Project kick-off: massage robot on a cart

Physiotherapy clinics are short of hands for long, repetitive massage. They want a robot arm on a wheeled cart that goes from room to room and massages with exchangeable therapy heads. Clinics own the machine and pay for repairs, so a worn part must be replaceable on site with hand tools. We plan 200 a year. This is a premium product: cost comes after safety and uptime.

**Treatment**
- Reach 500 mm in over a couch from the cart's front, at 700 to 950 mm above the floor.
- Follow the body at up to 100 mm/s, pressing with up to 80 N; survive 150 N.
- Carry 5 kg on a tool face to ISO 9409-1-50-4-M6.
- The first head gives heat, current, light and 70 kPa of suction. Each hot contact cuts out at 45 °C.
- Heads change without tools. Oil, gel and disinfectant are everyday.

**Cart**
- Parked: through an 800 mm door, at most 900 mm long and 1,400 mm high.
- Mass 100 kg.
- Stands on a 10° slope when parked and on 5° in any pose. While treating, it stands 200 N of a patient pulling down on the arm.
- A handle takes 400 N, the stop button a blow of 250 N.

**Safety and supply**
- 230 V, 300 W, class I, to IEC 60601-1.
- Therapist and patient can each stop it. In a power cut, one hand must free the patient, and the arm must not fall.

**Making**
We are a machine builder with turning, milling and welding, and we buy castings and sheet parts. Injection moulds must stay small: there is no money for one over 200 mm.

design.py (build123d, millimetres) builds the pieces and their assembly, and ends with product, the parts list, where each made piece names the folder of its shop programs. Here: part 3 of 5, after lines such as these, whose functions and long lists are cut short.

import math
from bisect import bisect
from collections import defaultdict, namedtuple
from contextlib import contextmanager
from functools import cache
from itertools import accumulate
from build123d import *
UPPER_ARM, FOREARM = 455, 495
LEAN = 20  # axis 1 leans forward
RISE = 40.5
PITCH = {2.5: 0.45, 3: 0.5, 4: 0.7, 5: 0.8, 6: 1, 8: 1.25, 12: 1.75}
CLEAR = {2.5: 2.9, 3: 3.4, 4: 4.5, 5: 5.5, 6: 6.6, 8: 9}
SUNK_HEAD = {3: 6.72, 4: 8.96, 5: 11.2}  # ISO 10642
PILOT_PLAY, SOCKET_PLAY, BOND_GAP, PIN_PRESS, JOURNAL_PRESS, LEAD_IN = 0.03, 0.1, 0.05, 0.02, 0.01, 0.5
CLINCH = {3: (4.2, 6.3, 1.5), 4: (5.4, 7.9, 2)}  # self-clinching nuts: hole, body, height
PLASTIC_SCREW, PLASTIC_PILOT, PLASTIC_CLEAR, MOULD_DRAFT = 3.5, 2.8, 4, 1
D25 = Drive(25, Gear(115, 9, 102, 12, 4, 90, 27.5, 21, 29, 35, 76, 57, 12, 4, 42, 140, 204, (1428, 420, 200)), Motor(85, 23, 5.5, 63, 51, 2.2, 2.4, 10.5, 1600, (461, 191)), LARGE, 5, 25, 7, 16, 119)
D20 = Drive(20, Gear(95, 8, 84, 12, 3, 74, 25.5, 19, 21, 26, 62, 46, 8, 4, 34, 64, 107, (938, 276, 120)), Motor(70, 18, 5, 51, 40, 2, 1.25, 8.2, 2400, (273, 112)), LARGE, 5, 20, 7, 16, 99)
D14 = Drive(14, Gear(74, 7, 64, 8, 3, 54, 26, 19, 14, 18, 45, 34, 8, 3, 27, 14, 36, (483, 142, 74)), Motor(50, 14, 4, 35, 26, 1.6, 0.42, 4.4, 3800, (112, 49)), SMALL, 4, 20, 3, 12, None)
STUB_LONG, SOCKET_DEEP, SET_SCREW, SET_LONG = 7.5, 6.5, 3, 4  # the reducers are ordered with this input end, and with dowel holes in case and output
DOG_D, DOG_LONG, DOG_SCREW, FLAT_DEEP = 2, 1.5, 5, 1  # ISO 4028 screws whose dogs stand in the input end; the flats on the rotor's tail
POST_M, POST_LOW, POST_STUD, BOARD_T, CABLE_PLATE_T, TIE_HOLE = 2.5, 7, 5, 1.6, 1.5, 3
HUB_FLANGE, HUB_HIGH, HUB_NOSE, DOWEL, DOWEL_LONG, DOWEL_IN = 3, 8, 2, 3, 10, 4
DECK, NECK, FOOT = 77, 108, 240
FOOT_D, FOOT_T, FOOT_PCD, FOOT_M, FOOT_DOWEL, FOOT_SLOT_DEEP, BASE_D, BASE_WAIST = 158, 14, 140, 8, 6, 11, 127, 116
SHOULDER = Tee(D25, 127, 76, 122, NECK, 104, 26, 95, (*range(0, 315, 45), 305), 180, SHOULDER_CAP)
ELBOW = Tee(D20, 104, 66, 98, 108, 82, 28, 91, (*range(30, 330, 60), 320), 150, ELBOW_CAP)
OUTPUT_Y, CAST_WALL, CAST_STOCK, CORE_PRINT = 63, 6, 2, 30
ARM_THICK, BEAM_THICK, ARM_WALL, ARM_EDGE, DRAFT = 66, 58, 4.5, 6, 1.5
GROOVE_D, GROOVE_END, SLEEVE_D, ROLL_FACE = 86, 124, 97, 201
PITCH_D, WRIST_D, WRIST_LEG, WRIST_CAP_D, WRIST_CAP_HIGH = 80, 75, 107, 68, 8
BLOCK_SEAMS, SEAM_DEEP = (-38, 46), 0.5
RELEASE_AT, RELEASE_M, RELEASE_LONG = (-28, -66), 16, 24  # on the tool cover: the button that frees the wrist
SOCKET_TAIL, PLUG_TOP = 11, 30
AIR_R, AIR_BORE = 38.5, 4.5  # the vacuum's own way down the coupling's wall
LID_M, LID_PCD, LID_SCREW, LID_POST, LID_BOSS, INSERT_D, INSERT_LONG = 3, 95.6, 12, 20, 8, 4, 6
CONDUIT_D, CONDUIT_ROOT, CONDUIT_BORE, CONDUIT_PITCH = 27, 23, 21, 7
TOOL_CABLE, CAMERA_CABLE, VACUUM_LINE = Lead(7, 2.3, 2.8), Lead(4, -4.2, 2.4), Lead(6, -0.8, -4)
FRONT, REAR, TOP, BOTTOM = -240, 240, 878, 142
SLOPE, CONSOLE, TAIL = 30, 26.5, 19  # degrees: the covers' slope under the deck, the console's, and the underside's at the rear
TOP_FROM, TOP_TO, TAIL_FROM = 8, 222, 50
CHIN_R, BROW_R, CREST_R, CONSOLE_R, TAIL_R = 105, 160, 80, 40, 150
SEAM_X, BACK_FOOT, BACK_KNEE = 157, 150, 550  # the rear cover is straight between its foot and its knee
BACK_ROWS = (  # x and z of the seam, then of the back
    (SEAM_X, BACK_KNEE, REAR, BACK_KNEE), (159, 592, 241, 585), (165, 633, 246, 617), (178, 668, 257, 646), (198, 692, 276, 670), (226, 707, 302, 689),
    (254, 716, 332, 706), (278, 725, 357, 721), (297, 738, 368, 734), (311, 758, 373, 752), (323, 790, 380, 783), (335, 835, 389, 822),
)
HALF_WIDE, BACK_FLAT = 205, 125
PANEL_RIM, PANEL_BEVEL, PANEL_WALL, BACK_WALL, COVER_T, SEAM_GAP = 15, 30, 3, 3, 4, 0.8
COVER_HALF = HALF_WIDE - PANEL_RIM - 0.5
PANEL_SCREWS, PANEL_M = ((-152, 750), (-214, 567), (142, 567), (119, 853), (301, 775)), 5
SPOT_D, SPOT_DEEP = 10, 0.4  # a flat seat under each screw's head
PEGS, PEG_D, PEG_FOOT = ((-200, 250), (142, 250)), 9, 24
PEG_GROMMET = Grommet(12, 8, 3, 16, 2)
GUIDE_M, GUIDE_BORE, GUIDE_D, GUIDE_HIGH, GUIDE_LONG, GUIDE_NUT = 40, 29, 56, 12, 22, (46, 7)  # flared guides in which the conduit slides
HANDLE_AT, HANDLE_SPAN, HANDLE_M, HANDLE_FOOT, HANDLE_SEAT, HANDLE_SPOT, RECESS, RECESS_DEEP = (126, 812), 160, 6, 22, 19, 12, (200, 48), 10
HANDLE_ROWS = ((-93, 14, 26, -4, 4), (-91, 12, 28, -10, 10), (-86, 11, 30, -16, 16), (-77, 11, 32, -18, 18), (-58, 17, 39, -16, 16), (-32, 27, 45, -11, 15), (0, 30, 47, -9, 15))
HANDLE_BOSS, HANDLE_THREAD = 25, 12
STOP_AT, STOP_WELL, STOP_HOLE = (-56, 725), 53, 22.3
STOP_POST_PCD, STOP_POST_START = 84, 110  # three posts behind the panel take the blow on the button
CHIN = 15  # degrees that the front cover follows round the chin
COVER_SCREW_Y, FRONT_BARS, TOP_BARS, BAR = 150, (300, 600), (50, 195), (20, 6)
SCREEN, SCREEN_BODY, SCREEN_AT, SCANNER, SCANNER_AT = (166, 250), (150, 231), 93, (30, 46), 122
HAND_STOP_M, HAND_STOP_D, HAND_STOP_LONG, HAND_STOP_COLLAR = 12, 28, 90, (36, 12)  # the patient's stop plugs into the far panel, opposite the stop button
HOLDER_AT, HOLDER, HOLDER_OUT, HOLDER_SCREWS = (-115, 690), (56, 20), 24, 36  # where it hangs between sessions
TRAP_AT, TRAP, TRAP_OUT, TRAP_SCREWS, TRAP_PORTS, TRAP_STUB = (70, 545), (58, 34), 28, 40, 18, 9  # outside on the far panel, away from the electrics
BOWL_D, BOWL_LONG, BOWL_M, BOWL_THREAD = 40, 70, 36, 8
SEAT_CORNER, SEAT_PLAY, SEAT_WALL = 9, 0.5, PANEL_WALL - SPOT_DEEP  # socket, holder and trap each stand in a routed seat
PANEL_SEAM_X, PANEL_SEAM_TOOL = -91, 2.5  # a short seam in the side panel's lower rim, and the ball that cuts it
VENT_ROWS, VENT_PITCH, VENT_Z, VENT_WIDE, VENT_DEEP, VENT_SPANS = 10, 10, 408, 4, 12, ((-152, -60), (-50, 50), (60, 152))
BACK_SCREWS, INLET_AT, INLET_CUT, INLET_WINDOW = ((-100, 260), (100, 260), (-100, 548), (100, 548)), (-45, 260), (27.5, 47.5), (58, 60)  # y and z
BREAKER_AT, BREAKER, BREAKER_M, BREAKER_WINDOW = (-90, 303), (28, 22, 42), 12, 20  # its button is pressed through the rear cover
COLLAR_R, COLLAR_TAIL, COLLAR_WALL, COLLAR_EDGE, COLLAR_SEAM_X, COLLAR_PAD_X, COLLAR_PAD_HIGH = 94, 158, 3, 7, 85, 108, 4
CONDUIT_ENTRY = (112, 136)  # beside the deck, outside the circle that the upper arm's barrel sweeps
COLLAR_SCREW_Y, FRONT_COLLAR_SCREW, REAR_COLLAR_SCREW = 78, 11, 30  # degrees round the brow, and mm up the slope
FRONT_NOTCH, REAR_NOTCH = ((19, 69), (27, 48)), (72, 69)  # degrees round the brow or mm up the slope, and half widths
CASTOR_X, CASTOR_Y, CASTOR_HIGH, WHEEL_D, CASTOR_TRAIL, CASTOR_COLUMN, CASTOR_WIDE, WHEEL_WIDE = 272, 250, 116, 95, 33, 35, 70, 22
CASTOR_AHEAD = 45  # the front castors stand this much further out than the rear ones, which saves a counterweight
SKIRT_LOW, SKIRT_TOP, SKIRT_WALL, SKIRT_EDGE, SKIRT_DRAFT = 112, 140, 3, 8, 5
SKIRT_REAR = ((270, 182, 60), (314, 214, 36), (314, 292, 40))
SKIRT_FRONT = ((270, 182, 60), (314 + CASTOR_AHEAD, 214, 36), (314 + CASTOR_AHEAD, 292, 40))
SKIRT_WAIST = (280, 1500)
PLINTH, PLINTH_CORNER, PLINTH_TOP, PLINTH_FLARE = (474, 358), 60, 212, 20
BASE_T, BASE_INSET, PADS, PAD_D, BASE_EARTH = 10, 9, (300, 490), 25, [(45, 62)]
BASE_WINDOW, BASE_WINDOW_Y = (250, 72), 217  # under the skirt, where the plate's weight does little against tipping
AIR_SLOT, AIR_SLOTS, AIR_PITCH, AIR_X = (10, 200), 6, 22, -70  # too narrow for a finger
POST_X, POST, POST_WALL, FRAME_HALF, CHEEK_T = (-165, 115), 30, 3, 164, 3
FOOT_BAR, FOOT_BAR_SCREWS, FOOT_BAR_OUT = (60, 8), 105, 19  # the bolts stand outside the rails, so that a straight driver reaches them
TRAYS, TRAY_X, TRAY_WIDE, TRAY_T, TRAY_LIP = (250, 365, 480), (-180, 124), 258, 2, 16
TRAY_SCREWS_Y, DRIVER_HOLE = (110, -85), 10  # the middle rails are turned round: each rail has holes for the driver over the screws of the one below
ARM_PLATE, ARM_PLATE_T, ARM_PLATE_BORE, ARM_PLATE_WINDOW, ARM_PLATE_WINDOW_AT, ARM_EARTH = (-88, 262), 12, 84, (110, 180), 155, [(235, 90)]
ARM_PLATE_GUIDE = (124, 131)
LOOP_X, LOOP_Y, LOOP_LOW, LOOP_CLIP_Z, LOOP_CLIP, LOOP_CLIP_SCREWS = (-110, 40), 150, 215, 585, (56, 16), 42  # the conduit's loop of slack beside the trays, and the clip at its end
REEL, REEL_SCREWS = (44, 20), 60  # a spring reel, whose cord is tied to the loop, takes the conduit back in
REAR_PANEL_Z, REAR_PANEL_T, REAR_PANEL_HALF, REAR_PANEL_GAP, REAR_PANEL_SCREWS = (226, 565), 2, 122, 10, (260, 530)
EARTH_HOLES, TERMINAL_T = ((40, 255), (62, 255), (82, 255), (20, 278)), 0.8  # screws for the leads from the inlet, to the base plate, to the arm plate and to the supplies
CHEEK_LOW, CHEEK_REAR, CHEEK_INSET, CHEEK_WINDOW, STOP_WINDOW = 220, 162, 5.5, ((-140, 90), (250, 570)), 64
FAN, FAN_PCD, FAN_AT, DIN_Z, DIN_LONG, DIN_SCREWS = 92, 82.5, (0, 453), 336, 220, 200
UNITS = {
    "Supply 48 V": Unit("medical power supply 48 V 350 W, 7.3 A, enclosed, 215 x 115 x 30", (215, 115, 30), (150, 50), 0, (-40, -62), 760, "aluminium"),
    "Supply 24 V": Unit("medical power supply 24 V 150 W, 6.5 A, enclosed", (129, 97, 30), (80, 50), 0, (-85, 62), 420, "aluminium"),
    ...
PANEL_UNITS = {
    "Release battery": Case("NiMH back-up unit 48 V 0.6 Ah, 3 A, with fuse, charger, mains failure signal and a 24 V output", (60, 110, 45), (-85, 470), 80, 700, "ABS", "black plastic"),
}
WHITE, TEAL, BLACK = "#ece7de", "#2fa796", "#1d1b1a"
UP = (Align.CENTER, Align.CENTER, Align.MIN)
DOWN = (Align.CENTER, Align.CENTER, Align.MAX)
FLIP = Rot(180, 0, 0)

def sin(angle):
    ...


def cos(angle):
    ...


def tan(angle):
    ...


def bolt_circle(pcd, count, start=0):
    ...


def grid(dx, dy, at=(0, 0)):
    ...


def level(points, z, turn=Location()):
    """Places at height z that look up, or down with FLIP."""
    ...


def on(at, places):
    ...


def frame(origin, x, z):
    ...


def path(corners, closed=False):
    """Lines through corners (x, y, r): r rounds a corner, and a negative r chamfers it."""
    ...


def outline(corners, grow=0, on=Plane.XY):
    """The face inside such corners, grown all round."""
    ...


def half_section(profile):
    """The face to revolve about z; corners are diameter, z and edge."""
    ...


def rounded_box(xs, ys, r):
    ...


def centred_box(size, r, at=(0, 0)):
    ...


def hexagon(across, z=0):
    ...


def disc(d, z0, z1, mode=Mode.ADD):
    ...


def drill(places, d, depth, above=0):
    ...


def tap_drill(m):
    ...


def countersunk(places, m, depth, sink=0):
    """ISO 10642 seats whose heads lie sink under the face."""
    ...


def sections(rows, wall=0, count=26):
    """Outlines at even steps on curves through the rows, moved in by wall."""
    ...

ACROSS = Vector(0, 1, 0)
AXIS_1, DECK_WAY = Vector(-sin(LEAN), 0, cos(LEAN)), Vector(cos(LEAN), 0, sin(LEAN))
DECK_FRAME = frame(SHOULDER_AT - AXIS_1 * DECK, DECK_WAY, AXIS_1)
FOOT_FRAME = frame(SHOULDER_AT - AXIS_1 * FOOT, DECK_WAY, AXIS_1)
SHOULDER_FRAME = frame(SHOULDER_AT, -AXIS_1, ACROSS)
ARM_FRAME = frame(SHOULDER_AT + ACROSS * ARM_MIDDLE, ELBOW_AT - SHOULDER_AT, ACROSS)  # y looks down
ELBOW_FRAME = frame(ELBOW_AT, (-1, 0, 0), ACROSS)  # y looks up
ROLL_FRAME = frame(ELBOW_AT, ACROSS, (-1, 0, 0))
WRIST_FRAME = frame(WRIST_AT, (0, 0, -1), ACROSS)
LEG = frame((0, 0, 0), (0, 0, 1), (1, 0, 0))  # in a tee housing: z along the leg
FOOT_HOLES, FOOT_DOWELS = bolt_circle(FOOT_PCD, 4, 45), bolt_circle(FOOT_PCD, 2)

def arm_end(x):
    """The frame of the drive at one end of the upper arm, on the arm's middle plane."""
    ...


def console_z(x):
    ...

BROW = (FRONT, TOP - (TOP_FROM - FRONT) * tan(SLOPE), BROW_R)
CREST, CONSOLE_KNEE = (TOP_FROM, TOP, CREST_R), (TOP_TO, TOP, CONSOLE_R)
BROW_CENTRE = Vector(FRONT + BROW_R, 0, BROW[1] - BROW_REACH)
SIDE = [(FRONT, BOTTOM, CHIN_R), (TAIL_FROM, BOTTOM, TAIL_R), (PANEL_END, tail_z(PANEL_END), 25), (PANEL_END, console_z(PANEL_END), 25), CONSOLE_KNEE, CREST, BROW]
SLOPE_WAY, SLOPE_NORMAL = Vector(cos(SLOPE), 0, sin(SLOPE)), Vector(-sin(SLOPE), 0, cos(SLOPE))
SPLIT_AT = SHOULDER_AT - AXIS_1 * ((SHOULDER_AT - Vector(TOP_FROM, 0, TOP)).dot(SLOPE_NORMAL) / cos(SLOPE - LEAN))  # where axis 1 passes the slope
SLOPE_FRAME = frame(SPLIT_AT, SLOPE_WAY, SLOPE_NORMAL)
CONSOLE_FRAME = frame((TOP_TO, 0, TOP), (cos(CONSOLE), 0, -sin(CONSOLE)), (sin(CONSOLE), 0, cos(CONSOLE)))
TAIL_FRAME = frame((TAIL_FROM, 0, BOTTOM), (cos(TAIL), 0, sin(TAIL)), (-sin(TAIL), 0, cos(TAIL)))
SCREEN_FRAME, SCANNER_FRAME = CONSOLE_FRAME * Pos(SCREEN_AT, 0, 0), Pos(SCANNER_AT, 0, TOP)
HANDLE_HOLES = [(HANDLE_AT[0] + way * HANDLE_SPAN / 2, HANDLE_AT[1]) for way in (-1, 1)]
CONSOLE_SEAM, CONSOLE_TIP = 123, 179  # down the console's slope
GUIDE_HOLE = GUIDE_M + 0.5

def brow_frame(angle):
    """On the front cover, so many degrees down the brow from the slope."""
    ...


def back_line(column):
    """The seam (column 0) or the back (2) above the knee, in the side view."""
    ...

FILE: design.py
def before_seam():
    """What the side panel keeps."""
    seam = back_line(0).translate((-SEAM_GAP, SEAM_GAP, 0))
    corners = [seam @ 0, (SEAM_X - SEAM_GAP, 0), (2 * FRONT, 0), (2 * FRONT, 2 * TOP), ((seam @ 1).X, 2 * TOP), seam @ 1]
    return Face(Wire([seam, *Wire.make_polygon(corners, close=False).edges()]))


def panel_form(wall, stop):
    """The side panel's outside, or with its wall taken off, the inside; it runs on under the rim."""
    under, face, draft = 8, PANEL_RIM - wall, 15
    wells = [centred_box(RECESS, RECESS[1] / 2 - 0.5, HANDLE_AT)]
    with BuildPart() as form:
        extrude(outline(SIDE, under * tan(PANEL_BEVEL) - wall / cos(PANEL_BEVEL), Plane.XY.offset(-under)), under + face, taper=PANEL_BEVEL)
        for well in wells:
            extrude(outline(well, wall / cos(draft), Plane.XY.offset(PANEL_RIM)), -RECESS_DEEP - wall, taper=draft, mode=Mode.SUBTRACT)
        if stop:
            mouth = STOP_WELL / 2 + wall / cos(draft)
            with Locations((*STOP_AT, PANEL_RIM)):
                Cone(mouth - (RECESS_DEEP + wall) * tan(draft), mouth, RECESS_DEEP + wall, align=DOWN, mode=Mode.SUBTRACT)
        fillet(form.edges().filter_by_position(Axis.Z, face - 0.01, face + 0.01), 4.5 - wall)
        fillet(form.edges().filter_by_position(Axis.Z, face - RECESS_DEEP - 0.01, face - RECESS_DEEP + 0.01), 1.5 + wall)
    return form.part


def abreast(span, at=(0, 0), rise=0):
    return [(at[0] + way * span / 2, at[1] + rise) for way in (-1, 1)]


def trap_holes(at=(0, 0)):
    """For its two screws, and above them its two ports."""
    return abreast(TRAP_SCREWS, at, -TRAP[1] / 4), abreast(TRAP_PORTS, at, TRAP[1] / 4)


def panel_holes(stop):
    """Places on the outside, and diameters: the near panel has the stop button, the far one the hand stop and the trap."""
    floor, (trap_screws, trap_ports) = PANEL_RIM - RECESS_DEEP, trap_holes(TRAP_AT)
    far = (([STOP_AT], HAND_STOP_M + 0.3), (abreast(HOLDER_SCREWS, HOLDER_AT) + trap_screws, CLEAR[4]), (trap_ports, TRAP_STUB + 0.5))
    own = [(level([STOP_AT], floor), STOP_HOLE)] if stop else [(level(points, PANEL_RIM), d) for points, d in far]
    return [(level(PANEL_SCREWS, PANEL_RIM), CLEAR[PANEL_M]), (level(HANDLE_HOLES, floor), CLEAR[HANDLE_M]), *own]


def far_seats():
    """Their outlines on the panel's outside."""
    blocks = [outline(centred_box(size, SEAT_CORNER, at), SEAT_PLAY, Plane.XY.offset(PANEL_RIM)) for size, at in ((HOLDER, HOLDER_AT), (TRAP, TRAP_AT))]
    return [*blocks, Face(Wire.make_circle(SEAT_CORNER + 2, Plane((*STOP_AT, PANEL_RIM))))]


def panel_seam():
    """The ends of the way that the ball's centre takes down the rim."""
    off = PANEL_SEAM_TOOL / 2 - SEAM_DEEP
    return [Vector(PANEL_SEAM_X, BOTTOM + z * tan(PANEL_BEVEL) - off / cos(PANEL_BEVEL), z) for z in (PANEL_RIM + 1, PANEL_SEAM_TOOL / 2)]

def side_panel(stop):
    with BuildPart() as panel:
        add(panel_form(0, stop))
        add(panel_form(PANEL_WALL, stop), mode=Mode.SUBTRACT)
        extrude(before_seam(), PANEL_RIM + 1, dir=(0, 0, 1), mode=Mode.INTERSECT)
        for places, d in panel_holes(stop):
            drill(places, d, PANEL_WALL)
        drill(level(PANEL_SCREWS, PANEL_RIM), SPOT_D, SPOT_DEEP)
        if not stop:
            extrude(far_seats(), -SPOT_DEEP, mode=Mode.SUBTRACT)
        a, b = panel_seam()
        drill([Plane(a, z_dir=a - b).location], PANEL_SEAM_TOOL, (a - b).length + PANEL_SEAM_TOOL)
    return panel.part


@cache
def make_near_panel():
    return side_panel(True)


@cache
def make_far_panel():
    with BuildPart() as panel:
        add(mirror(side_panel(False), Plane.YZ, mode=Mode.PRIVATE))
    return panel.part


def back_corner(share):
    """A point of the rear cover's corner: its share of the way from the seam to the back, and its y."""
    last = 88
    return (cos(last * share) - cos(last)) / (1 - cos(last)), BACK_FLAT + (HALF_WIDE - BACK_FLAT) * sin(last * share) / sin(last)


def back_point(row, share):
    a, b = (Vector(back_line(column).geom_adaptor().Value(row)) for column in (0, 2))
    f, y = back_corner(share)
    return Vector(a.X + (b.X - a.X) * f, y, a.Y + (b.Y - a.Y) * f)


def back_section(row, wall):
    """Across the rear cover's outside, or with its wall taken off, the inside."""
    far = []
    for share in (k / 8 for k in range(9)):
        p = back_point(row, share)
        rise = back_point(row + 0.001, share) - p if row else Vector(0, 0, 1)
        far.append(p + rise.cross(back_point(row, share + 0.001) - back_point(row, share - 0.001)).normalized() * wall)
    near = [Vector(p.X, -p.Y, p.Z) for p in far[::-1]]
    return Wire([Edge.make_spline(near, parameters=list(range(9))), Edge.make_line(near[-1], far[0]), Edge.make_spline(far, parameters=list(range(9)))])


@cache
def back_faces(wall=0):
    rows = [back_section(k / 3, wall) for k in range(3 * len(BACK_ROWS) - 2)]
    return [*Shell.make_loft(rows).faces(), *(Face.extrude(e, (0, 0, BACK_FOOT - BACK_KNEE)) for e in rows[0].edges())]


def is_rim(edge):
    return abs(edge.center().Z - BACK_KNEE) > 1 and abs(abs(edge.center().Y) - BACK_FLAT) > 1


def back_skin():
    outer, inner = back_faces(), back_faces(BACK_WALL)
    rims = [(a, b) for p, q in zip(outer, inner) for a, b in zip(p.edges(), q.edges()) if is_rim(a)]
    return Solid(Shell([*outer, *inner, *(Face.make_surface_from_curves(a, b) for a, b in rims)]))


def rear_windows():
    """Vents, and the windows for the mains inlet and the breaker, seen from behind."""
    with BuildSketch(Plane.YZ.offset(REAR + 1)) as windows:
        for y0, y1 in VENT_SPANS:
            with Locations(*[((y0 + y1) / 2, VENT_Z + k * VENT_PITCH) for k in range(VENT_ROWS)]):
                SlotOverall(y1 - y0, VENT_WIDE)
        with Locations(INLET_AT):
            RectangleRounded(*INLET_WINDOW, 5)
        with Locations(BREAKER_AT):
            Circle(BREAKER_WINDOW / 2)
    return windows.sketch


def back_screws():
    return [frame((REAR, y, z), ACROSS, (1, 0, 0)) for y, z in BACK_SCREWS]


@cache
def make_rear_cover():
    with BuildPart() as cover:
        add(back_skin())
        split(bisect_by=Plane(CONSOLE_FRAME).offset(-COVER_T), keep=Keep.BOTTOM)
        split(bisect_by=Plane(TAIL_FRAME), keep=Keep.TOP)
        extrude(rear_windows(), -VENT_DEEP, mode=Mode.SUBTRACT)
        drill(back_screws(), CLEAR[4], BACK_WALL)
    return cover.part


def front_line():
    """The front cover's outside in the side view, from the chin to the split."""
    reach = CHIN_R * tan(CHIN / 2)
    chin, end = BOTTOM + CHIN_R - reach, SPLIT_AT - SLOPE_WAY * SEAM_GAP / 2
    return [(FRONT + (reach + 6) * sin(CHIN), chin - (reach + 6) * cos(CHIN)), (FRONT, chin, CHIN_R), BROW, (end.X, end.Z)]


def top_line():
    start, x = SPLIT_AT + SLOPE_WAY * SEAM_GAP / 2, TOP_TO + CONSOLE_TIP * cos(CONSOLE)
    return [(start.X, start.Z), CREST, CONSOLE_KNEE, (x, console_z(x))]


def bent_strip(line):
    """The side view of a cover that is bent along that line."""
    outer = path(line)
    inside = [[e @ u + (e % u).cross(Vector(0, 0, COVER_T)) for u in (0, 0.5, 1)] for e in outer]
    inner = [Edge.make_line(a, b) if e.geom_type == GeomType.LINE else Edge.make_three_point_arc(a, m, b) for e, (a, m, b) in zip(outer, inside)]
    return Plane.XZ * Face(Wire([*outer, *inner, Edge.make_line(outer[0] @ 0, inside[0][0]), Edge.make_line(outer[-1] @ 1, inside[-1][2])]))


def pair(at, x, y):
    return [at * Pos(x, way * y, 0) for way in (-1, 1)]


def cover_bars():
    """On the covers' outsides: two at the front, then two on top."""
    return [*(frame((FRONT, 0, z), (0, 0, 1), (-1, 0, 0)) for z in FRONT_BARS), *(Pos(x, 0, TOP) for x in TOP_BARS)]


def front_cover_screws():
    return [p for bar in cover_bars()[:2] for p in pair(bar, 0, COVER_SCREW_Y)]


def top_cover_screws():
    return [p for bar in cover_bars()[2:] for p in pair(bar, 0, COVER_SCREW_Y)]


def collar_screws(side):
    """On the cover's outside, looking out; side is -1 for the front half."""
    return pair(SLOPE_FRAME, REAR_COLLAR_SCREW, COLLAR_SCREW_Y) if side > 0 else pair(brow_frame(FRONT_COLLAR_SCREW), 0, COLLAR_SCREW_Y)


def console_tail():
    """The top cover's rear end, which lies on the rear cover; x runs down the console's slope."""
    corner = [(CONSOLE_SEAM + (CONSOLE_TIP - CONSOLE_SEAM) * f, y) for f, y in (back_corner(k / 10) for k in range(11))]
    with BuildSketch() as tail:
        with BuildLine():
            far, near = Spline(corner), Spline([(s, -y) for s, y in corner])
            Line(far @ 0, near @ 0)
            Line(far @ 1, near @ 1)
        make_face()
    return tail.sketch.face()


@cache
def make_front_cover():
    with BuildPart() as cover:
        extrude(bent_strip(front_line()), COVER_HALF, both=True)
        for angle, half in FRONT_NOTCH:
            edge = [(BROW_CENTRE.X - r * sin(SLOPE + a), BROW_CENTRE.Z + r * cos(SLOPE + a)) for r, a in ((0, 0), (2 * BROW_R, -10), (2 * BROW_R, angle))]
            extrude(outline(edge, on=Plane.XZ), half, both=True, mode=Mode.SUBTRACT)
        drill(collar_screws(-1), PLASTIC_CLEAR, 2 * COVER_T, above=1)
        countersunk(front_cover_screws(), 4, COVER_T)
    return cover.part


def top_windows():
    """For the screen, the scanner and the arm."""
    return [outline(centred_box(size, r)) for size, r in ((SCREEN_BODY, 4), (SCANNER, 4), ((2 * REAR_NOTCH[0], 2 * REAR_NOTCH[1]), 10))]


@cache
def make_top_cover():
    with BuildPart() as cover:
        extrude(bent_strip(top_line()), COVER_HALF, both=True)
        split(bisect_by=Plane(CONSOLE_FRAME * Pos(CONSOLE_SEAM, 0, 0) * Rot(0, 90, 0)), keep=Keep.BOTTOM)
        extrude(CONSOLE_FRAME * console_tail(), COVER_T, dir=-CONSOLE_FRAME.z_axis.direction)
        for window, at in zip(top_windows(), (SCREEN_FRAME, SCANNER_FRAME, SLOPE_FRAME)):
            extrude(at * window, 2 * COVER_T, both=True, mode=Mode.SUBTRACT)
        drill([SLOPE_FRAME * Pos(*CONDUIT_ENTRY, 0)], GUIDE_HOLE, COVER_T)
        drill(collar_screws(1), PLASTIC_CLEAR, COVER_T)
        countersunk(top_cover_screws(), 4, COVER_T)
    return cover.part


def collar_form(wall):
    r = COLLAR_R - wall
    with BuildPart() as form:
        with BuildSketch(Plane.XY.offset(-wall)):
            Circle(r)
            add(outline([(0, -r), (COLLAR_TAIL - wall, -r, 40 - wall), (COLLAR_TAIL - wall, r, 40 - wall), (0, r)]))
        extrude(amount=-100)
        fillet(form.edges().group_by(Axis.Z)[-1], COLLAR_EDGE - wall)
    return form.part


def collar_seam():
    with BuildPart() as seam:
        with Locations((COLLAR_SEAM_X, 0, 0)):
            Box(SEAM_GAP, 3 * COLLAR_R, COLLAR_R)
        add(collar_form(SEAM_DEEP), mode=Mode.SUBTRACT)
    return seam.part


@cache
def make_collar(side):
    """Half of the deck; z = 0 is its top, and side is -1 for the front half."""
    local = DECK_FRAME.inverse()
    screws = [local * p for p in collar_screws(side)]
    with BuildPart() as room:
        add(collar_form(COLLAR_WALL))
        drill(screws, 11, 5, above=60)  # bosses
    with BuildPart() as collar:
        add(collar_form(0))
        add(room.part, mode=Mode.SUBTRACT)
        extrude(outline(SIDE, on=Plane(local * Plane.XZ.location)), HALF_WIDE, both=True, mode=Mode.SUBTRACT)
        if side < 0:  # no feather edge on the brow
            chamfer(collar.edges().sort_by(lambda e: e.bounding_box().min.Z)[0], 1.2)
        drill([Location()], SHOULDER.leg_d + 4, 2 * COLLAR_WALL)
        if side > 0:  # a seam across the deck, and a raised plate on its tail
            add(collar_seam(), mode=Mode.SUBTRACT)
            pad = [(COLLAR_PAD_X, COLLAR_EDGE - COLLAR_R, 6), (COLLAR_TAIL - COLLAR_EDGE, COLLAR_EDGE - COLLAR_R, 33), (COLLAR_TAIL - COLLAR_EDGE, COLLAR_R - COLLAR_EDGE, 33), (COLLAR_PAD_X, COLLAR_R - COLLAR_EDGE, 6)]
            extrude(outline(pad, -0.5), COLLAR_PAD_HIGH, taper=20)
        drill(screws, PLASTIC_PILOT, 1, above=13)
        split(bisect_by=Plane.YZ.offset(side * SEAM_GAP / 2), keep=Keep.TOP if side > 0 else Keep.BOTTOM)  # in halves round the shoulder
    return collar.part


HANDLE_FEET = [frame((way * HANDLE_SPAN / 2, 0, 0), (0, 0, 1), ACROSS) for way in (-1, 1)]


@cache
def handle_body(stock=0):
    rows = [(*r, 2.8) for r in (*HANDLE_ROWS, *((-r[0], *r[1:]) for r in HANDLE_ROWS[-2::-1]))]
    with BuildPart() as body:
        loft(sections(rows, count=41))
        with Locations(*[p * Rot(0, 0, 90) for p in HANDLE_FEET]):
            disc(HANDLE_FOOT, -stock, HANDLE_SEAT + 3)
    return body.part


@cache
def make_handle():
    """x along the cart, y out from the floor of its recess."""
    seats = [p * Pos(0, 0, HANDLE_SEAT) for p in HANDLE_FEET]
    with BuildPart() as handle:
        add(handle_body())
        drill(seats, HANDLE_SPOT, 0, above=30)
        drill(seats, CLEAR[HANDLE_M], HANDLE_SEAT)
    return handle.part


PANEL_POST = HALF_WIDE - PANEL_WALL - FRAME_HALF - CHEEK_T  # from the side frame to the panel
BOSS_LONG, STOP_POSTS = PANEL_POST - RECESS_DEEP, [(STOP_AT[0] + x, STOP_AT[1] + y) for x, y in bolt_circle(STOP_POST_PCD, 3, STOP_POST_START)]


def peg_profile():
    return [(0, 0), (PEG_FOOT, 0, -0.3), (PEG_FOOT, 3), (14, 6), (14, PANEL_POST - 2), (PEG_D, PANEL_POST - 2), (PEG_D, PANEL_POST + 9, -1), (0, PANEL_POST + 9)]


@cache
def make_peg():  # holds the side panel's lower edge
    with BuildPart() as peg:
        revolve(half_section(peg_profile()), Axis.Z)
    return peg.part


@cache
def make_grommet(g):
    """The panel lies under z = 0."""
    low, r = -g.panel - g.flange, 0.4 * g.flange
    with BuildPart() as grommet:
        revolve(half_section([(g.bore, g.flange, r / 2), (g.d, g.flange, r), (g.d, 0, r), (g.hole, 0), (g.hole, -g.panel), (g.d, -g.panel, r), (g.d, low, r), (g.bore, low, r / 2)]), Axis.Z)
    return grommet.part


@cache
def make_guide():
    """Its bore spans several of the conduit's ribs; the wall lies under z = 0."""
    with BuildPart() as guide:
        revolve(half_section([(GUIDE_BORE, GUIDE_HIGH, 10), (GUIDE_D, GUIDE_HIGH, 3), (GUIDE_D, 0), (GUIDE_M, 0), (GUIDE_M, -GUIDE_LONG, -0.8), (GUIDE_BORE, -GUIDE_LONG, 4)]), Axis.Z)
    return guide.part


@cache
def make_loop_clip():
    """Stands on z = 0; the conduit runs along y."""
    with BuildPart() as clip:
        extrude(outline(centred_box(LOOP_CLIP, 3)), 2 * (FRAME_HALF - LOOP_Y) + 2)
        drill([Pos(0, 0, FRAME_HALF - LOOP_Y) * Rot(90, 0, 0)], CONDUIT_ROOT + 2, LOOP_CLIP[1], above=LOOP_CLIP[1])
        drill(loop_clip_threads(), PANEL_M, 12)
    return clip.part


def loop_clip_threads():
    return level([(way * LOOP_CLIP_SCREWS / 2, 0) for way in (-1, 1)], 0, FLIP)


@cache
def make_reel():
    d, wide = REEL
    with BuildPart() as reel:
        extrude(outline(centred_box((REEL_SCREWS + 12, wide), 4)), 3)
        with Locations(Pos(0, 0, d / 2 + 1) * Rot(90, 0, 0)):
            Cylinder(d / 2, wide - 2)
        drill(level([(way * REEL_SCREWS / 2, 0) for way in (-1, 1)], 3), CLEAR[4], 3)
    return reel.part


# ---- Base
BASE_TOP_Z = CASTOR_HIGH + BASE_T
PAD_HIGH = SKIRT_TOP - SKIRT_WALL - BASE_TOP_Z
CASTORS, PAD_HOLES = grid(2 * CASTOR_X + CASTOR_AHEAD, 2 * CASTOR_Y, (-CASTOR_AHEAD / 2, 0)), grid(*PADS)
FRAME_BOLTS = [(x + math.copysign(FOOT_BAR_OUT, x), way * FOOT_BAR_SCREWS) for x in POST_X for way in (-1, 1)]
REEL_AT = (sum(LOOP_X) / 2, LOOP_Y)
REEL_HOLES = [(REEL_AT[0] + way * REEL_SCREWS / 2, LOOP_Y) for way in (-1, 1)]


def skirt_corners():
    far = [*SKIRT_REAR, (0, *SKIRT_WAIST), *((-x, y, r) for x, y, r in SKIRT_FRONT[::-1])]
    return far + [(x, -y, r) for x, y, r in far[::-1]]


def skirt_form(wall):
    """The skirt's outside or inside, running on past its rim and its mouth."""
    past, top, thin = 10, SKIRT_TOP - wall, wall / cos(SKIRT_DRAFT)
    with BuildPart() as form:
        extrude(outline(skirt_corners(), past * tan(SKIRT_DRAFT) - thin, Plane.XY.offset(SKIRT_LOW - past)), top - SKIRT_LOW + past, taper=SKIRT_DRAFT)
        fillet(form.edges().group_by(Axis.Z)[-1], SKIRT_EDGE - wall)
        extrude(outline(centred_box(PLINTH, PLINTH_CORNER), wall * tan(SKIRT_DRAFT) - thin, Plane.XY.offset(top)), PLINTH_TOP + past - top, taper=SKIRT_DRAFT)
        fillet(form.faces().filter_by(Plane.XY).sort_by(Axis.Z)[1].inner_wires()[0].edges(), PLINTH_FLARE + wall)
    return form.part


@cache
def make_base_skirt():
    with BuildPart() as skirt:
        add(skirt_form(0))
        add(skirt_form(SKIRT_WALL), mode=Mode.SUBTRACT)
        split(bisect_by=Plane.XY.offset(SKIRT_LOW), keep=Keep.TOP)
        split(bisect_by=Plane.XY.offset(PLINTH_TOP), keep=Keep.BOTTOM)
    return skirt.part


@cache
def make_skirt_pad():
    with BuildPart() as pad:
        disc(PAD_D, 0, PAD_HIGH)
        disc(PLASTIC_PILOT, 0, PAD_HIGH, Mode.SUBTRACT)
    return pad.part


@cache
def make_base_plate():
    with BuildPart() as plate:
        extrude(outline(skirt_corners(), -BASE_INSET), BASE_T)
        with BuildSketch(), Locations((AIR_X, 0)), GridLocations(AIR_PITCH, 0, AIR_SLOTS, 1):
            SlotOverall(AIR_SLOT[1], AIR_SLOT[0], rotation=90)
        extrude(amount=BASE_T, mode=Mode.SUBTRACT)
        for way in (-1, 1):
            extrude(outline(centred_box(BASE_WINDOW, 20, (0, way * BASE_WINDOW_Y))), BASE_T, mode=Mode.SUBTRACT)
        for holes, d in ((CASTORS, 12), (FRAME_BOLTS, 8), (BASE_EARTH + REEL_HOLES, 4), (PAD_HOLES, PLASTIC_CLEAR)):
            drill(level(holes, BASE_T), d, BASE_T)
    return plate.part


AXLE = Pos(CASTOR_TRAIL, 0, WHEEL_D / 2 - CASTOR_HIGH) * Rot(90, 0, 0)
WHEEL_GAP = CASTOR_WIDE - 2 * WHEEL_WIDE


@cache
def make_castor_stem():
    with BuildPart() as stem:
        extrude(hexagon(19), -4)
        disc(12, 0, 14)
        disc(11, -45, 0)
    return stem.part


@cache
def make_castor_fork():
    axle_z = AXLE.position.Z
    with BuildPart() as fork:
        disc(CASTOR_COLUMN, axle_z - 2, -4.2)
        with Locations(AXLE):
            Cylinder(WHEEL_D / 2 - 1, WHEEL_GAP - 1)
            with Locations((0, 3, 0)):
                Cylinder(WHEEL_D / 2 - 1.5, WHEEL_GAP - 2)
        pedal = CASTOR_TRAIL + WHEEL_D / 2
        extrude(outline([(pedal - 10, axle_z + 9), (pedal + 14, axle_z + 11, 2), (pedal + 11, axle_z + 19, 4), (pedal - 10, axle_z + 17)], on=Plane.XZ), WHEEL_GAP / 2 - 2, both=True)
        drill([AXLE * turn * Pos(0, 0, WHEEL_GAP / 2 - 0.3) for turn in (Location(), FLIP)], WHEEL_D + 2, 0, above=WHEEL_WIDE)
        drill([AXLE], 8.2, CASTOR_WIDE, above=CASTOR_WIDE)
        disc(11.2, -45.2, 0, Mode.SUBTRACT)
    return fork.part


@cache
def make_castor_wheels():
    inner, outer = WHEEL_GAP / 2, CASTOR_WIDE / 2
    side = [(8, inner), (WHEEL_D, inner, 2), (WHEEL_D, outer, 4), (WHEEL_D - 11, outer), (WHEEL_D - 13, outer - 1.5), (WHEEL_D - 16, outer), (0, outer + 1.5)]
    with BuildPart() as wheels:
        revolve(half_section([*side, *((c[0], -c[1], *c[2:]) for c in side[::-1])]), Axis.Z)
    return wheels.part


# ---- Frame
POST_FOOT, POST_Y = BASE_TOP_Z + FOOT_BAR[1], FRAME_HALF - POST / 2
REAR_PANEL_X = REAR - BACK_WALL - REAR_PANEL_GAP
REAR_FRAME = frame((REAR_PANEL_X, 0, 0), ACROSS, (1, 0, 0))  # on the rear panel's outside; x across, y up
REAR_PANEL_DEEP, REAR_PANEL_WIDE = REAR_PANEL_X - POST_X[1] - POST / 2, 2 * (FRAME_HALF - 6)
REAR_PANEL_HOLES = [(way * POST_Y, z) for z in REAR_PANEL_SCREWS for way in (-1, 1)]
TRAY_HOLES = [(x, way * y) for x in POST_X for y in TRAY_SCREWS_Y for way in (-1, 1)]
LOOP_CLIP_HOLES = [(LOOP_X[0] + way * LOOP_CLIP_SCREWS / 2, LOOP_CLIP_Z) for way in (-1, 1)]
FAN_HOLES, INLET_HOLES = grid(FAN_PCD, FAN_PCD, FAN_AT), [(INLET_AT[0] + way * 20, INLET_AT[1]) for way in (-1, 1)]
DIN_HOLES = [(way * DIN_SCREWS / 2, DIN_Z) for way in (-1, 1)]


def post_long(x):
    """Along its middle, up to the arm plate."""
    under = (FOOT_FRAME * Pos(0, 0, -ARM_PLATE_T)).position
    return under.Z + (x - under.X) * tan(LEAN) - POST_FOOT


def tube_section(side, wall):
    with BuildSketch() as ring:
        RectangleRounded(side, side, 1.5 * wall)
        RectangleRounded(side - 2 * wall, side - 2 * wall, 0.5 * wall, mode=Mode.SUBTRACT)
    return ring.sketch


def post_holes_at(x):
    """The rear posts are tapped for the rear panel; the front ones have one hole, which vents the weld."""
    return [Pos(POST / 2, 0, z - POST_FOOT) * Rot(0, 90, 0) for z in (REAR_PANEL_SCREWS if x > 0 else REAR_PANEL_SCREWS[:1])]


@cache
def make_post(x):
    with BuildPart() as post:
        extrude(tube_section(POST, POST_WALL), post_long(x) + POST)
        split(bisect_by=Plane((0, 0, post_long(x)), z_dir=AXIS_1), keep=Keep.BOTTOM)
        drill(post_holes_at(x), 4, POST_WALL)
    return post.part


def flat_bar(size, half, *holes):
    """holes: points and their diameter."""
    with BuildPart() as bar:
        Box(size[0], 2 * half, size[1], align=DOWN)
        for points, d in holes:
            drill(level(points, 0), d, size[1])
    return bar.part


RAIL_THREADS, RAIL_HOLES = ([(0, way * y) for y in TRAY_SCREWS_Y] for way in (1, -1))
FOOT_BAR_HOLES, COVER_BAR_THREADS = ([(x, way * y) for way in (-1, 1)] for x, y in ((FOOT_BAR_OUT, FOOT_BAR_SCREWS), (0, COVER_SCREW_Y)))


@cache
def make_rail():
    return flat_bar(BAR, FRAME_HALF - POST, (RAIL_THREADS, 4), (RAIL_HOLES, DRIVER_HOLE))


@cache
def make_foot_bar():
    return flat_bar(FOOT_BAR, FRAME_HALF, (FOOT_BAR_HOLES, CLEAR[8]))


@cache
def make_cover_bar():
    return flat_bar(BAR, FRAME_HALF, (COVER_BAR_THREADS, 4))


@cache
def make_handle_boss():
    """Welded on the side frame, with a pin through both to place it."""
    with BuildPart() as boss:
        disc(HANDLE_BOSS, 0, BOSS_LONG)
        drill(level([(0, 0)], BOSS_LONG), tap_drill(HANDLE_M), BOSS_LONG)
        drill(level([(0, 0)], BOSS_LONG), HANDLE_M, HANDLE_THREAD)
    return boss.part


def arm_plate_corners():
    return rounded_box(ARM_PLATE, (-FRAME_HALF, FRAME_HALF), 3)


@cache
def make_arm_plate():
    with BuildPart() as plate:
        extrude(outline(arm_plate_corners()), -ARM_PLATE_T)
        extrude(outline(centred_box(ARM_PLATE_WINDOW, 20, (ARM_PLATE_WINDOW_AT, 0))), -ARM_PLATE_T, mode=Mode.SUBTRACT)
        for holes, d in (([(0, 0)], ARM_PLATE_BORE), ([ARM_PLATE_GUIDE], GUIDE_HOLE), (FOOT_HOLES, CLEAR[FOOT_M]), (FOOT_DOWELS, FOOT_DOWEL - PIN_PRESS), (ARM_EARTH, 4)):
            drill(level(holes, 0), d, ARM_PLATE_T)
    return plate.part


def cheek_outline():
    nose = 322
    return outline([(FRONT, CHEEK_LOW, 36), (CHEEK_REAR, CHEEK_LOW, 12), (CHEEK_REAR, 700, 50), (nose, 745, 20), (nose, console_z(nose), 12), CONSOLE_KNEE, CREST, BROW], -CHEEK_INSET)


@cache
def make_side_frame():
    with BuildPart() as cheek:
        extrude(cheek_outline(), CHEEK_T)
        extrude(outline(rounded_box(*CHEEK_WINDOW, 20)), CHEEK_T, mode=Mode.SUBTRACT)
        for holes, d in (([STOP_AT], STOP_WINDOW), (PEGS, PEG_GROMMET.hole), ([*PANEL_SCREWS, *STOP_POSTS, *LOOP_CLIP_HOLES], CLEAR[PANEL_M]), (HANDLE_HOLES, tap_drill(HANDLE_M))):
            drill(level(holes, CHEEK_T), d, CHEEK_T)
    return cheek.part


def channel(half, leg, t, way):
    """A bent section: its web's outside on y = 0, its legs toward way."""
    return outline([(-half, way * leg), (-half, 0, 2 * t), (half, 0, 2 * t), (half, way * leg), (half - t, way * leg), (half - t, way * t, t), (t - half, way * t, t), (t - half, way * leg)])


def unit_holes(u):
    return grid(*u.screws, u.at)


def tray_holes():
    return sorted({*TRAY_HOLES, *(p for u in UNITS.values() for p in unit_holes(u))})


@cache
def make_tray():
    """One tray for all three levels, with the holes of every unit."""
    with BuildPart() as tray:
        extrude(Plane.YZ.offset(TRAY_X[0]) * channel(TRAY_WIDE / 2, TRAY_LIP, TRAY_T, 1), TRAY_X[1] - TRAY_X[0])
        drill(level(tray_holes(), TRAY_T), CLEAR[4], TRAY_T)
    return tray.part


def case_holes(c, at=(0, 0)):
    return [(at[0], at[1] + way * c.screws / 2) for way in (-1, 1)]


def rear_panel_holes():
    """Places and diameters of the round holes in its web; the last two kinds take clinch nuts."""
    return ([FAN_AT], FAN - 4), ([BREAKER_AT], BREAKER_M + 0.3), ([p for c in PANEL_UNITS.values() for p in case_holes(c, c.at)], CLEAR[4]), ([*FAN_HOLES, *DIN_HOLES, *BACK_SCREWS, *EARTH_HOLES], CLINCH[4][0]), (INLET_HOLES, CLINCH[3][0])


@cache
def make_rear_panel():
    t, half, deep = REAR_PANEL_T, REAR_PANEL_HALF, REAR_PANEL_DEEP
    hat = [(half, 0, 2 * t), (half, t - deep, t), (REAR_PANEL_WIDE / 2, t - deep), (REAR_PANEL_WIDE / 2, -deep), (half - t, -deep, 2 * t), (half - t, -t, t)]
    with BuildPart() as panel:
        extrude(outline([*hat, *((-c[0], *c[1:]) for c in hat[::-1])], on=Plane.XZ.offset(-REAR_PANEL_Z[1])), REAR_PANEL_Z[1] - REAR_PANEL_Z[0])
        extrude(outline(centred_box(INLET_CUT, 1.5, INLET_AT)), -t, mode=Mode.SUBTRACT)
        for holes, d in rear_panel_holes():
            drill(level(holes, 0), d, t)
        drill(level(REAR_PANEL_HOLES, t - deep), CLEAR[4] + 1, t)
    return panel.part


# ---- Bought electrics
UNIT_THREAD, HOLDER_THREAD = 4.5, 6


@cache
def make_unit(u):
    long, wide, high = u.size
    with BuildPart() as unit:
        extrude(outline(centred_box((long, wide), 3)), high)
        with Locations((-8, 0, high)), GridLocations(0, 10, 1, int(wide // 10) - 2):
            Box(long - 40, 4, 3, mode=Mode.SUBTRACT)  # vents or cooling ribs
        drill(level(grid(*u.screws), 0, FLIP), 4, UNIT_THREAD)
    return unit.part


@cache
def make_din_rail():  # EN 60715, 35 x 7.5
    half = [(13.5, 0), (13.5, 6.5), (17.5, 6.5), (17.5, 7.5), (12.5, 7.5), (12.5, 1)]
    with BuildPart() as rail:
        extrude(outline([*half, *((-y, z) for y, z in half[::-1])], on=Plane.YZ), DIN_LONG / 2, both=True)
        drill(level([(way * DIN_SCREWS / 2, 0) for way in (-1, 1)], 1), CLEAR[4], 1)
    return rail.part


@cache
def make_din_unit(wide):
    half = [(17.5, 7.5), (17.5, 6.5), (16.8, 6.5), (17.8, 4), (42, 4), (42, 52), (22, 52), (22, 72)]
    with BuildPart() as unit:
        extrude(outline([*half, *((-y, z) for y, z in half[::-1])], on=Plane.YZ), wide / 2, both=True)
    return unit.part


@cache
def make_fan_frame():
    with BuildPart() as fan:
        extrude(outline(centred_box((FAN, FAN), 5)), 25)
        disc(FAN - 4, 0, 25, Mode.SUBTRACT)
        disc(37, 0, 3)
        with PolarLocations(0, 2, 45, 180):
            Box(FAN, 4, 3, align=UP)
        drill(level(grid(FAN_PCD, FAN_PCD), 25), 4.3, 25)
    return fan.part


@cache
def make_fan_rotor():
    with BuildPart() as rotor:
        disc(37, 3.3, 23)
        with Locations(*[Rot(0, 0, 360 * k / 7) * Pos(29, 0, 14) * Rot(40, 0, 0) for k in range(7)]):
            Box(26, 20, 1.2)
    return rotor.part


@cache
def make_inlet():  # IEC 60320 C14
    with BuildPart() as inlet:
        extrude(outline([(-15.5, -25.5), (15.5, -25.5), (15.5, -9), (30, 0, 5), (15.5, 9), (15.5, 25.5), (-15.5, 25.5), (-15.5, 9), (-30, 0, 5), (-15.5, -9)]), 3)
        extrude(outline(centred_box((INLET_CUT[0] - 0.5, INLET_CUT[1] - 0.5), 2)), -24)
        extrude(outline([(-12, -21.5), (12, -21.5), (12, -5.5, -4), (-12, -5.5, -4)], on=Plane.XY.offset(3)), -16, mode=Mode.SUBTRACT)
        extrude(outline(centred_box((19, 13), 1, (0, 14))), 6)  # rocker
        countersunk(level([(-20, 0), (20, 0)], 3), 3, 3)
    return inlet.part


@cache
def make_breaker():
    """Its shoulder is at z = 0; the button is drawn latched and as part of it."""
    with BuildPart() as breaker:
        extrude(outline(centred_box(BREAKER[:2], 2)), -BREAKER[2])
        disc(BREAKER_M, 0, SOCKET_TAIL)
        disc(BREAKER_M - 4, SOCKET_TAIL, REAR - REAR_PANEL_X + REAR_PANEL_T)
    return breaker.part


def under_trap():
    """On the trap's underside, looking up."""
    return Pos(0, -TRAP[1] / 2, TRAP_OUT) * Rot(-90, 0, 0)


@cache
def make_trap():
    """Stands on the panel at z = 0, with y up; both ports open into the bowl, and the filter in the outlet isn't drawn."""
    screws, ports = trap_holes()
    with BuildPart() as trap:
        extrude(outline(centred_box(TRAP, SEAT_CORNER)), TRAP_OUT + BOWL_D / 2 + 2)
        with Locations(*ports):
            disc(TRAP_STUB, -SOCKET_TAIL, 0)
        drill(level(ports, -SOCKET_TAIL, FLIP), VACUUM_LINE.d, SOCKET_TAIL)
        drill(level(ports, 0, FLIP), AIR_BORE, TRAP_OUT + AIR_BORE / 2)
        drill(on(under_trap(), level(abreast(TRAP_PORTS), 0, FLIP)), AIR_BORE, 0.75 * TRAP[1])
        drill([under_trap() * FLIP], BOWL_M, BOWL_THREAD + 1)
        drill(level(screws, 0, FLIP), 4, HOLDER_THREAD)
    return trap.part

@cache
def make_trap_bowl():
    """Its shoulder is at z = 0."""
    bore = BOWL_M - 5
    with BuildPart() as bowl:
        revolve(half_section([(bore, BOWL_THREAD), (BOWL_M, BOWL_THREAD, -0.5), (BOWL_M, 0), (BOWL_D, 0), (BOWL_D, -BOWL_LONG, 10), (0, -BOWL_LONG), (0, 3 - BOWL_LONG), (BOWL_D - 6, 3 - BOWL_LONG, 7), (BOWL_D - 6, -3), (bore, -1)]), Axis.Z)
    return bowl.part


@cache
def make_case(c):
    with BuildPart() as case:
        extrude(outline(centred_box(c.size[:2], 6)), c.size[2])
        drill(level(case_holes(c), 0, FLIP), 4, UNIT_THREAD)
    return case.part


def terminal_tail(m):
    """From the ring's centre to the end of the barrel."""
    return 3 * m + 2.5


@cache
def make_ring_terminal(m):
    with BuildPart() as tag:
        disc(2 * m + 1, 0, TERMINAL_T)
        Box(2 * m, m, TERMINAL_T, align=(Align.MIN, Align.CENTER, Align.MIN))
        with Locations((terminal_tail(m), 0, 0)):
            Box(m + 3, m, m, align=(Align.MAX, Align.CENTER, Align.MIN))
        disc(m + 0.3, 0, TERMINAL_T, Mode.SUBTRACT)
    return tag.part


@cache
def make_glazed_unit(face, body, deep):
    """A glass front, taped on the cover, with its case through the window."""
    with BuildPart() as unit:
        extrude(outline(centred_box(face, 8)), 1.5)
        extrude(outline(centred_box((body[0] - 1, body[1] - 1), 4)), -deep)
    return unit.part


@cache
def make_stop_body():
    with BuildPart() as body:
        revolve(half_section([(0, -18), (20, -18, -0.8), (20, -15.5), (19, -15.5), (19, -13), (22, -13), (22, 0), (29.5, 0), (29.5, 11, -1), (20.2, 11), (20.2, -1), (0, -1)]), Axis.Z)
    return body.part


@cache
def make_stop_head():
    with BuildPart() as head:
        revolve(half_section([(0, 4), (20, 4), (20, 20), (30, 20, 1), (30, 38, 3), (21, 39), (19, 38), (0, 38)]), Axis.Z)
    return head.part


@cache
def make_stop_contacts():
    with BuildPart() as block:
        extrude(outline(centred_box((30, 38), 2), on=Plane.XY.offset(-13)), -34)
        disc(20.2, -18, -15.4, Mode.SUBTRACT)
        disc(19.2, -18, -13, Mode.SUBTRACT)  # the latch that catches behind the operator's collar
    return block.part


@cache
def make_stop_plate():
    with BuildPart() as plate:
        disc(STOP_WELL - 8, 0, 1)
        disc(STOP_HOLE, 0, 1, Mode.SUBTRACT)
    return plate.part


def in_holder():
    """On the holder's top, looking up."""
    return Pos(0, HOLDER[1] / 2, HOLDER_OUT) * Rot(-90, 0, 0)


@cache
def make_hand_stop_holder():
    """Stands on the panel at z = 0, with y up; it is open in front for the lead."""
    with BuildPart() as holder:
        extrude(outline(centred_box(HOLDER, SEAT_CORNER)), HOLDER_OUT + HAND_STOP_D / 2 - 2)
        drill([in_holder()], HAND_STOP_D + 1, HOLDER[1])
        drill(level(abreast(HOLDER_SCREWS), 0, FLIP), 4, HOLDER_THREAD)
    return holder.part


@cache
def make_hand_stop_body():
    """Its collar rests on z = 0."""
    d, high = HAND_STOP_COLLAR
    with BuildPart() as body:
        revolve(half_section([(0, -HAND_STOP_LONG), (10, -HAND_STOP_LONG), (HAND_STOP_D, 20 - HAND_STOP_LONG, 10), (HAND_STOP_D, 0), (d, 0), (d, high, 2), (16.2, high), (16.2, 0), (0, 0)]), Axis.Z)
    return body.part


@cache
def make_hand_stop_head():
    high = HAND_STOP_COLLAR[1]
    with BuildPart() as head:
        revolve(half_section([(0, 4), (16, 4), (16, high + 5), (HAND_STOP_D, high + 5, 1), (HAND_STOP_D, high + 13, 4), (0, high + 13)]), Axis.Z)
    return head.part


@cache
def make_release_body():
    with BuildPart() as body:
        revolve(half_section([(0, -RELEASE_LONG), (RELEASE_M - 2, -RELEASE_LONG), (RELEASE_M - 2, -SOCKET_TAIL), (RELEASE_M, -SOCKET_TAIL), (RELEASE_M, 0), (RELEASE_M + 3, 0), (RELEASE_M + 3, 3, -1), (12.2, 3), (12.2, -6), (0, -6)]), Axis.Z)
    return body.part


@cache
def make_release_cap():  # lies under the rim, so that it isn't pressed by chance
    with BuildPart() as cap:
        disc(12, -4, 2.5)
    return cap.part


# ---- Standard parts
KEY = {2.5: 2, 3: 2.5, 4: 3, 5: 4, 6: 5, 8: 6}
CAP_HEAD = {2.5: 4.5, 3: 5.5, 4: 7, 5: 8.5, 6: 10, 8: 13}
POST_ACROSS = {2.5: 5, 3: 5, 4: 7, 5: 8}
BUTTON_HEAD = {3: (5.7, 1.65), 4: (7.6, 2.2), 5: (9.5, 2.75)}


def key_socket(across, top, deep):
    extrude(hexagon(across, top), -deep, mode=Mode.SUBTRACT)


def shank(m, long):
    return [(0, -long), (m, -long, -0.1 * m)]


@cache
def make_cap_screw(m, long):
    with BuildPart() as screw:
        revolve(half_section([*shank(m, long), (m, 0), (CAP_HEAD[m], 0), (CAP_HEAD[m], m, -0.1 * m), (0, m)]), Axis.Z)
        key_socket(KEY[m], m, 0.55 * m)
    return screw.part


@cache
def make_button_screw(m, long):
    d, high = BUTTON_HEAD[m]
    with BuildPart() as screw:
        revolve(half_section([*shank(m, long), (m, 0), (d, 0), (d, 0.15 * high), (0.75 * d, 0.75 * high), (0.5 * d, high), (0, high)]), Axis.Z)
        key_socket(KEY[m - 1 if m > 3 else 2.5], high, 0.6 * high)
    return screw.part


@cache
def make_sunk_screw(m, long):
    with BuildPart() as screw:
        revolve(half_section([*shank(m, long), (m, (m - SUNK_HEAD[m]) / 2), (SUNK_HEAD[m], 0), (0, 0)]), Axis.Z)
        key_socket(KEY[m - 1 if m > 3 else 2.5], 0, 0.4 * m)
    return screw.part


@cache
def make_tapping_screw(long):
    d = PLASTIC_SCREW
    with BuildPart() as screw:
        revolve(half_section([(0, -long), (0.7, -long), (d, 2.8 - long), (d, 0), (1.9 * d, 0), (1.9 * d, 1.5), (1.25 * d, 2.8), (0, 2.8)]), Axis.Z)
        with Locations((0, 0, 2.8)), PolarLocations(0, 2, 0, 180):
            Box(3.6, 0.8, 3, mode=Mode.SUBTRACT)
    return screw.part


@cache
def make_set_screw():
    with BuildPart() as screw:
        revolve(half_section([*shank(SET_SCREW, SET_LONG), (SET_SCREW, 0), (0, 0)]), Axis.Z)
        key_socket(1.5, 0, 1.5)
    return screw.part


@cache
def make_dog_screw():
    thread = DOG_SCREW - DOG_LONG
    with BuildPart() as screw:
        revolve(half_section([(0, -DOG_SCREW), (DOG_D - PILOT_PLAY, -DOG_SCREW, -0.2), (DOG_D - PILOT_PLAY, -thread), (SET_SCREW, -thread, -0.3), (SET_SCREW, 0), (0, 0)]), Axis.Z)
        key_socket(1.5, 0, 1.5)
    return screw.part


@cache
def make_insert():
    with BuildPart() as insert:
        disc(INSERT_D, -INSERT_LONG, 0)
        disc(LID_M, -INSERT_LONG, 0, Mode.SUBTRACT)
    return insert.part


@cache
def make_panel_post_nut():
    with BuildPart() as nut:
        extrude(hexagon(POST_ACROSS[PANEL_M]), 4.7)
        disc(PANEL_M, 0, 4.7, Mode.SUBTRACT)
    return nut.part


@cache
def make_clinch_nut(m):
    hole, body, high = CLINCH[m]
    with BuildPart() as nut:
        revolve(half_section([(m, -0.9), (hole, -0.9), (hole, 0), (body, 0), (body, high), (m, high)]), Axis.Z)
    return nut.part


@cache
def make_dowel(d, long):
    with BuildPart() as pin:
        disc(d, 0, long)
        chamfer(pin.edges(), 0.3)
    return pin.part


def standoff_threads(m, long):
    """Length of the stud, and depth of the tapped end."""
    return {POST_M: POST_STUD, LID_M: INSERT_LONG, 4: 6}.get(m, 8), min(long - 0.5, 2 * m + 1)


@cache
def make_standoff(m, long):
    stud, deep = standoff_threads(m, long)
    with BuildPart() as post:
        extrude(hexagon(POST_ACROSS[m]), long)
        disc(m, -stud, 0)
        disc(m, long - deep, long, Mode.SUBTRACT)
    return post.part


# ---- Places, bodies, joins and the order of assembly
PIECES, PLACES, BODIES, JOINS, ORDER = {}, defaultdict(list), defaultdict(list), [], [[]]
JOINTS, COUPLES, DRIVES = [], [], []
X, Z = Vector(1, 0, 0), Vector(0, 0, 1)


def up(at):
    return at.z_axis.direction


def point(at, *xyz):
    return (at * Pos(*xyz)).position


def made(name, material, finish):
    PIECES[name] = {"folder": name.lower().replace(" ", "_"), "material": material, "finish": finish}
    return name


def bought(name, what, *rest, **more):
    """rest: grams, material and finish of a part that is in no standard."""
    PIECES[name] = {"bought": what, **dict(zip(("grams", "material", "finish"), rest)), **more}
    return name


def threads(m, places, deep, male=False, pitch=None):
    return [{"male": male, "d": m, "pitch": pitch or PITCH[m], "from": p.position, "to": point(p, 0, 0, -deep)} for p in places]


def place(name, body, *places):
    first = len(PLACES[name]) + 1
    PLACES[name] += places
    copies = [f"{name}-{k}" for k in range(first, first + len(places))]
    BODIES[body] += copies
    return copies


def step(copies, *moves):
    """moves: from the place outward."""
    way = {} if not ORDER[-1] else {"path": moves} if len(moves) > 1 else {"from": moves[0].normalized(), "travel": round(moves[0].length)}
    ORDER[-1].append({"put": copies, **way})


def put(name, body, at, *moves, **joins):
    """One copy in a step of its own; joins are kind=the other copy, or several."""
    (copy,) = place(name, body, at)
    step([copy], *moves)
    join(copy, **joins)
    return copy


def join(copy, **joins):
    JOINS.extend([copy, other, kind] for kind, others in joins.items() for other in ([others] if isinstance(others, str) else others))


@contextmanager
def group(name, *moves):
    ORDER.append([])
    yield
    steps = ORDER.pop()
    ORDER[-1].append({"group": name, "steps": steps})
    step([f"@{name}"], *moves)


def fit(name, body, places, travel, *then):
    """Copies that go in along their own axes; those that are parallel share a step."""
    ways = defaultdict(list)
    copies = place(name, body, *places)
    for copy, at in zip(copies, places):
        ways[tuple(round(v, 4) + 0 for v in up(at))].append(copy)
    for way, alike in ways.items():
        step(alike, Vector(way) * travel, *then)
    return copies


SCREW_KINDS = {"Cap": "ISO4762 M", "Button": "ISO7380 M", "Sunk": "ISO10642 M", "Set": "ISO4026 M", "Tapping": "TAPPING "}


def screws(kind, m, long, body, places, *then, finish="zinc steel"):
    return fit(bought(f"{kind} screw {m}x{long}", f"{SCREW_KINDS[kind]}{m}x{long}", finish=finish), body, places, long + (15 if then else 25), *then)


def standoffs(m, long, body, places):
    stud, deep = standoff_threads(m, long)
    ends = threads(m, [Location()], stud, male=True) + threads(m, [Pos(0, 0, long)], deep)
    grams = round(POST_ACROSS[m] ** 2 * long * 0.007, 1)
    return fit(bought(f"Standoff {m}x{long}", f"hexagon standoff M{m} x {long}, male and female", grams, "steel", "zinc steel", threads=ends), body, places, stud + 25)


def dowels(d, long, body, places, into):
    for pin in fit(bought(f"Dowel {d}x{long}", f"ISO2338 {d}x{long}"), body, places, 40):
        join(pin, press=into)


def clinch_nuts(m, places, into):
    for nut in fit(bought(f"Clinch nut {m}", f"CLINCH M{m}"), "cart", places, 30):
        join(nut, press=into)


def earth_terminal(at, long, m=4, body="cart"):
    """Each lead has a screw of its own, on a spot that is kept free of paint."""
    name = "Earth terminal" if m == 4 else "Small earth terminal"
    put(bought(name, f"ring terminal M{m}, {1.5 if m == 4 else 0.75} mm2", m / 4, "copper", "tin"), body, at, up(at) * 30)
    screws("Cap", m, long, body, [at * Pos(0, 0, TERMINAL_T)])


def hinge(name, fixed, moving, at, **more):
    JOINTS.append({"name": name, "type": "hinge", "on": fixed, "moves": moving, "at": at.position, "axis": up(at), **more})


CAST, BAR_STOCK, STEEL, SHEET = "aluminium A356", "aluminium 6061-T6", "mild steel S235", "galvanised steel DX51D"  # the foundry delivers the castings in temper T6
WHITE_PAINT, TEAL_PAINT, BLACK_PAINT, FRAME_PAINT = f"{WHITE} paint", f"{TEAL} paint", f"{BLACK} paint", "dark grey paint"
WHITE_PLASTIC, TEAL_PLASTIC, BLACK_PLASTIC, CONDUIT_PLASTIC = f"{WHITE} plastic", f"{TEAL} plastic", f"{BLACK} plastic", "#d9d0c3 plastic"

# name, drive, the bodies of its housing and its output, its seat, its output face, and its range from the drawn pose
Joint = namedtuple("Joint", "name drive fixed moving at out range")
SHOULDER_POSE, ELBOW_POSE, WRIST_POSE = 90 + LEAN - RISE, RISE - 180, -90


def joint(name, d, fixed, moving, housing, out, low=-175, high=175, pose=0):
    return Joint(name, d, fixed, moving, housing * Pos(0, 0, -d.gear.face), out, [low - pose, high - pose])


ARM_HUB = Pos(0, 0, -ARM_THICK / 2 - HUB_FLANGE)
BASE_OUT, ROLL_OUT = FOOT_FRAME * Pos(0, 0, FOOT - NECK), ROLL_FRAME * Pos(0, 0, ROLL_FACE)
TOOL_OUT = WRIST_FRAME * LEG * Pos(0, 0, WRIST_LEG + D14.flange + D14.gear.face)
J1 = joint("base", D25, "cart", "shoulder", BASE_OUT, BASE_OUT)
J2 = joint("shoulder", D25, "shoulder", "upper arm", SHOULDER_FRAME * Pos(0, 0, OUTPUT_Y) * Rot(0, 0, SHOULDER.clock), ARM_FRAME * arm_end(0) * ARM_HUB, -135, 135, SHOULDER_POSE)
J3 = joint("elbow", D20, "elbow", "upper arm", ELBOW_FRAME * Pos(0, 0, OUTPUT_Y) * Rot(0, 0, ELBOW.clock), ARM_FRAME * arm_end(UPPER_ARM) * ARM_HUB, -170, 140, ELBOW_POSE)
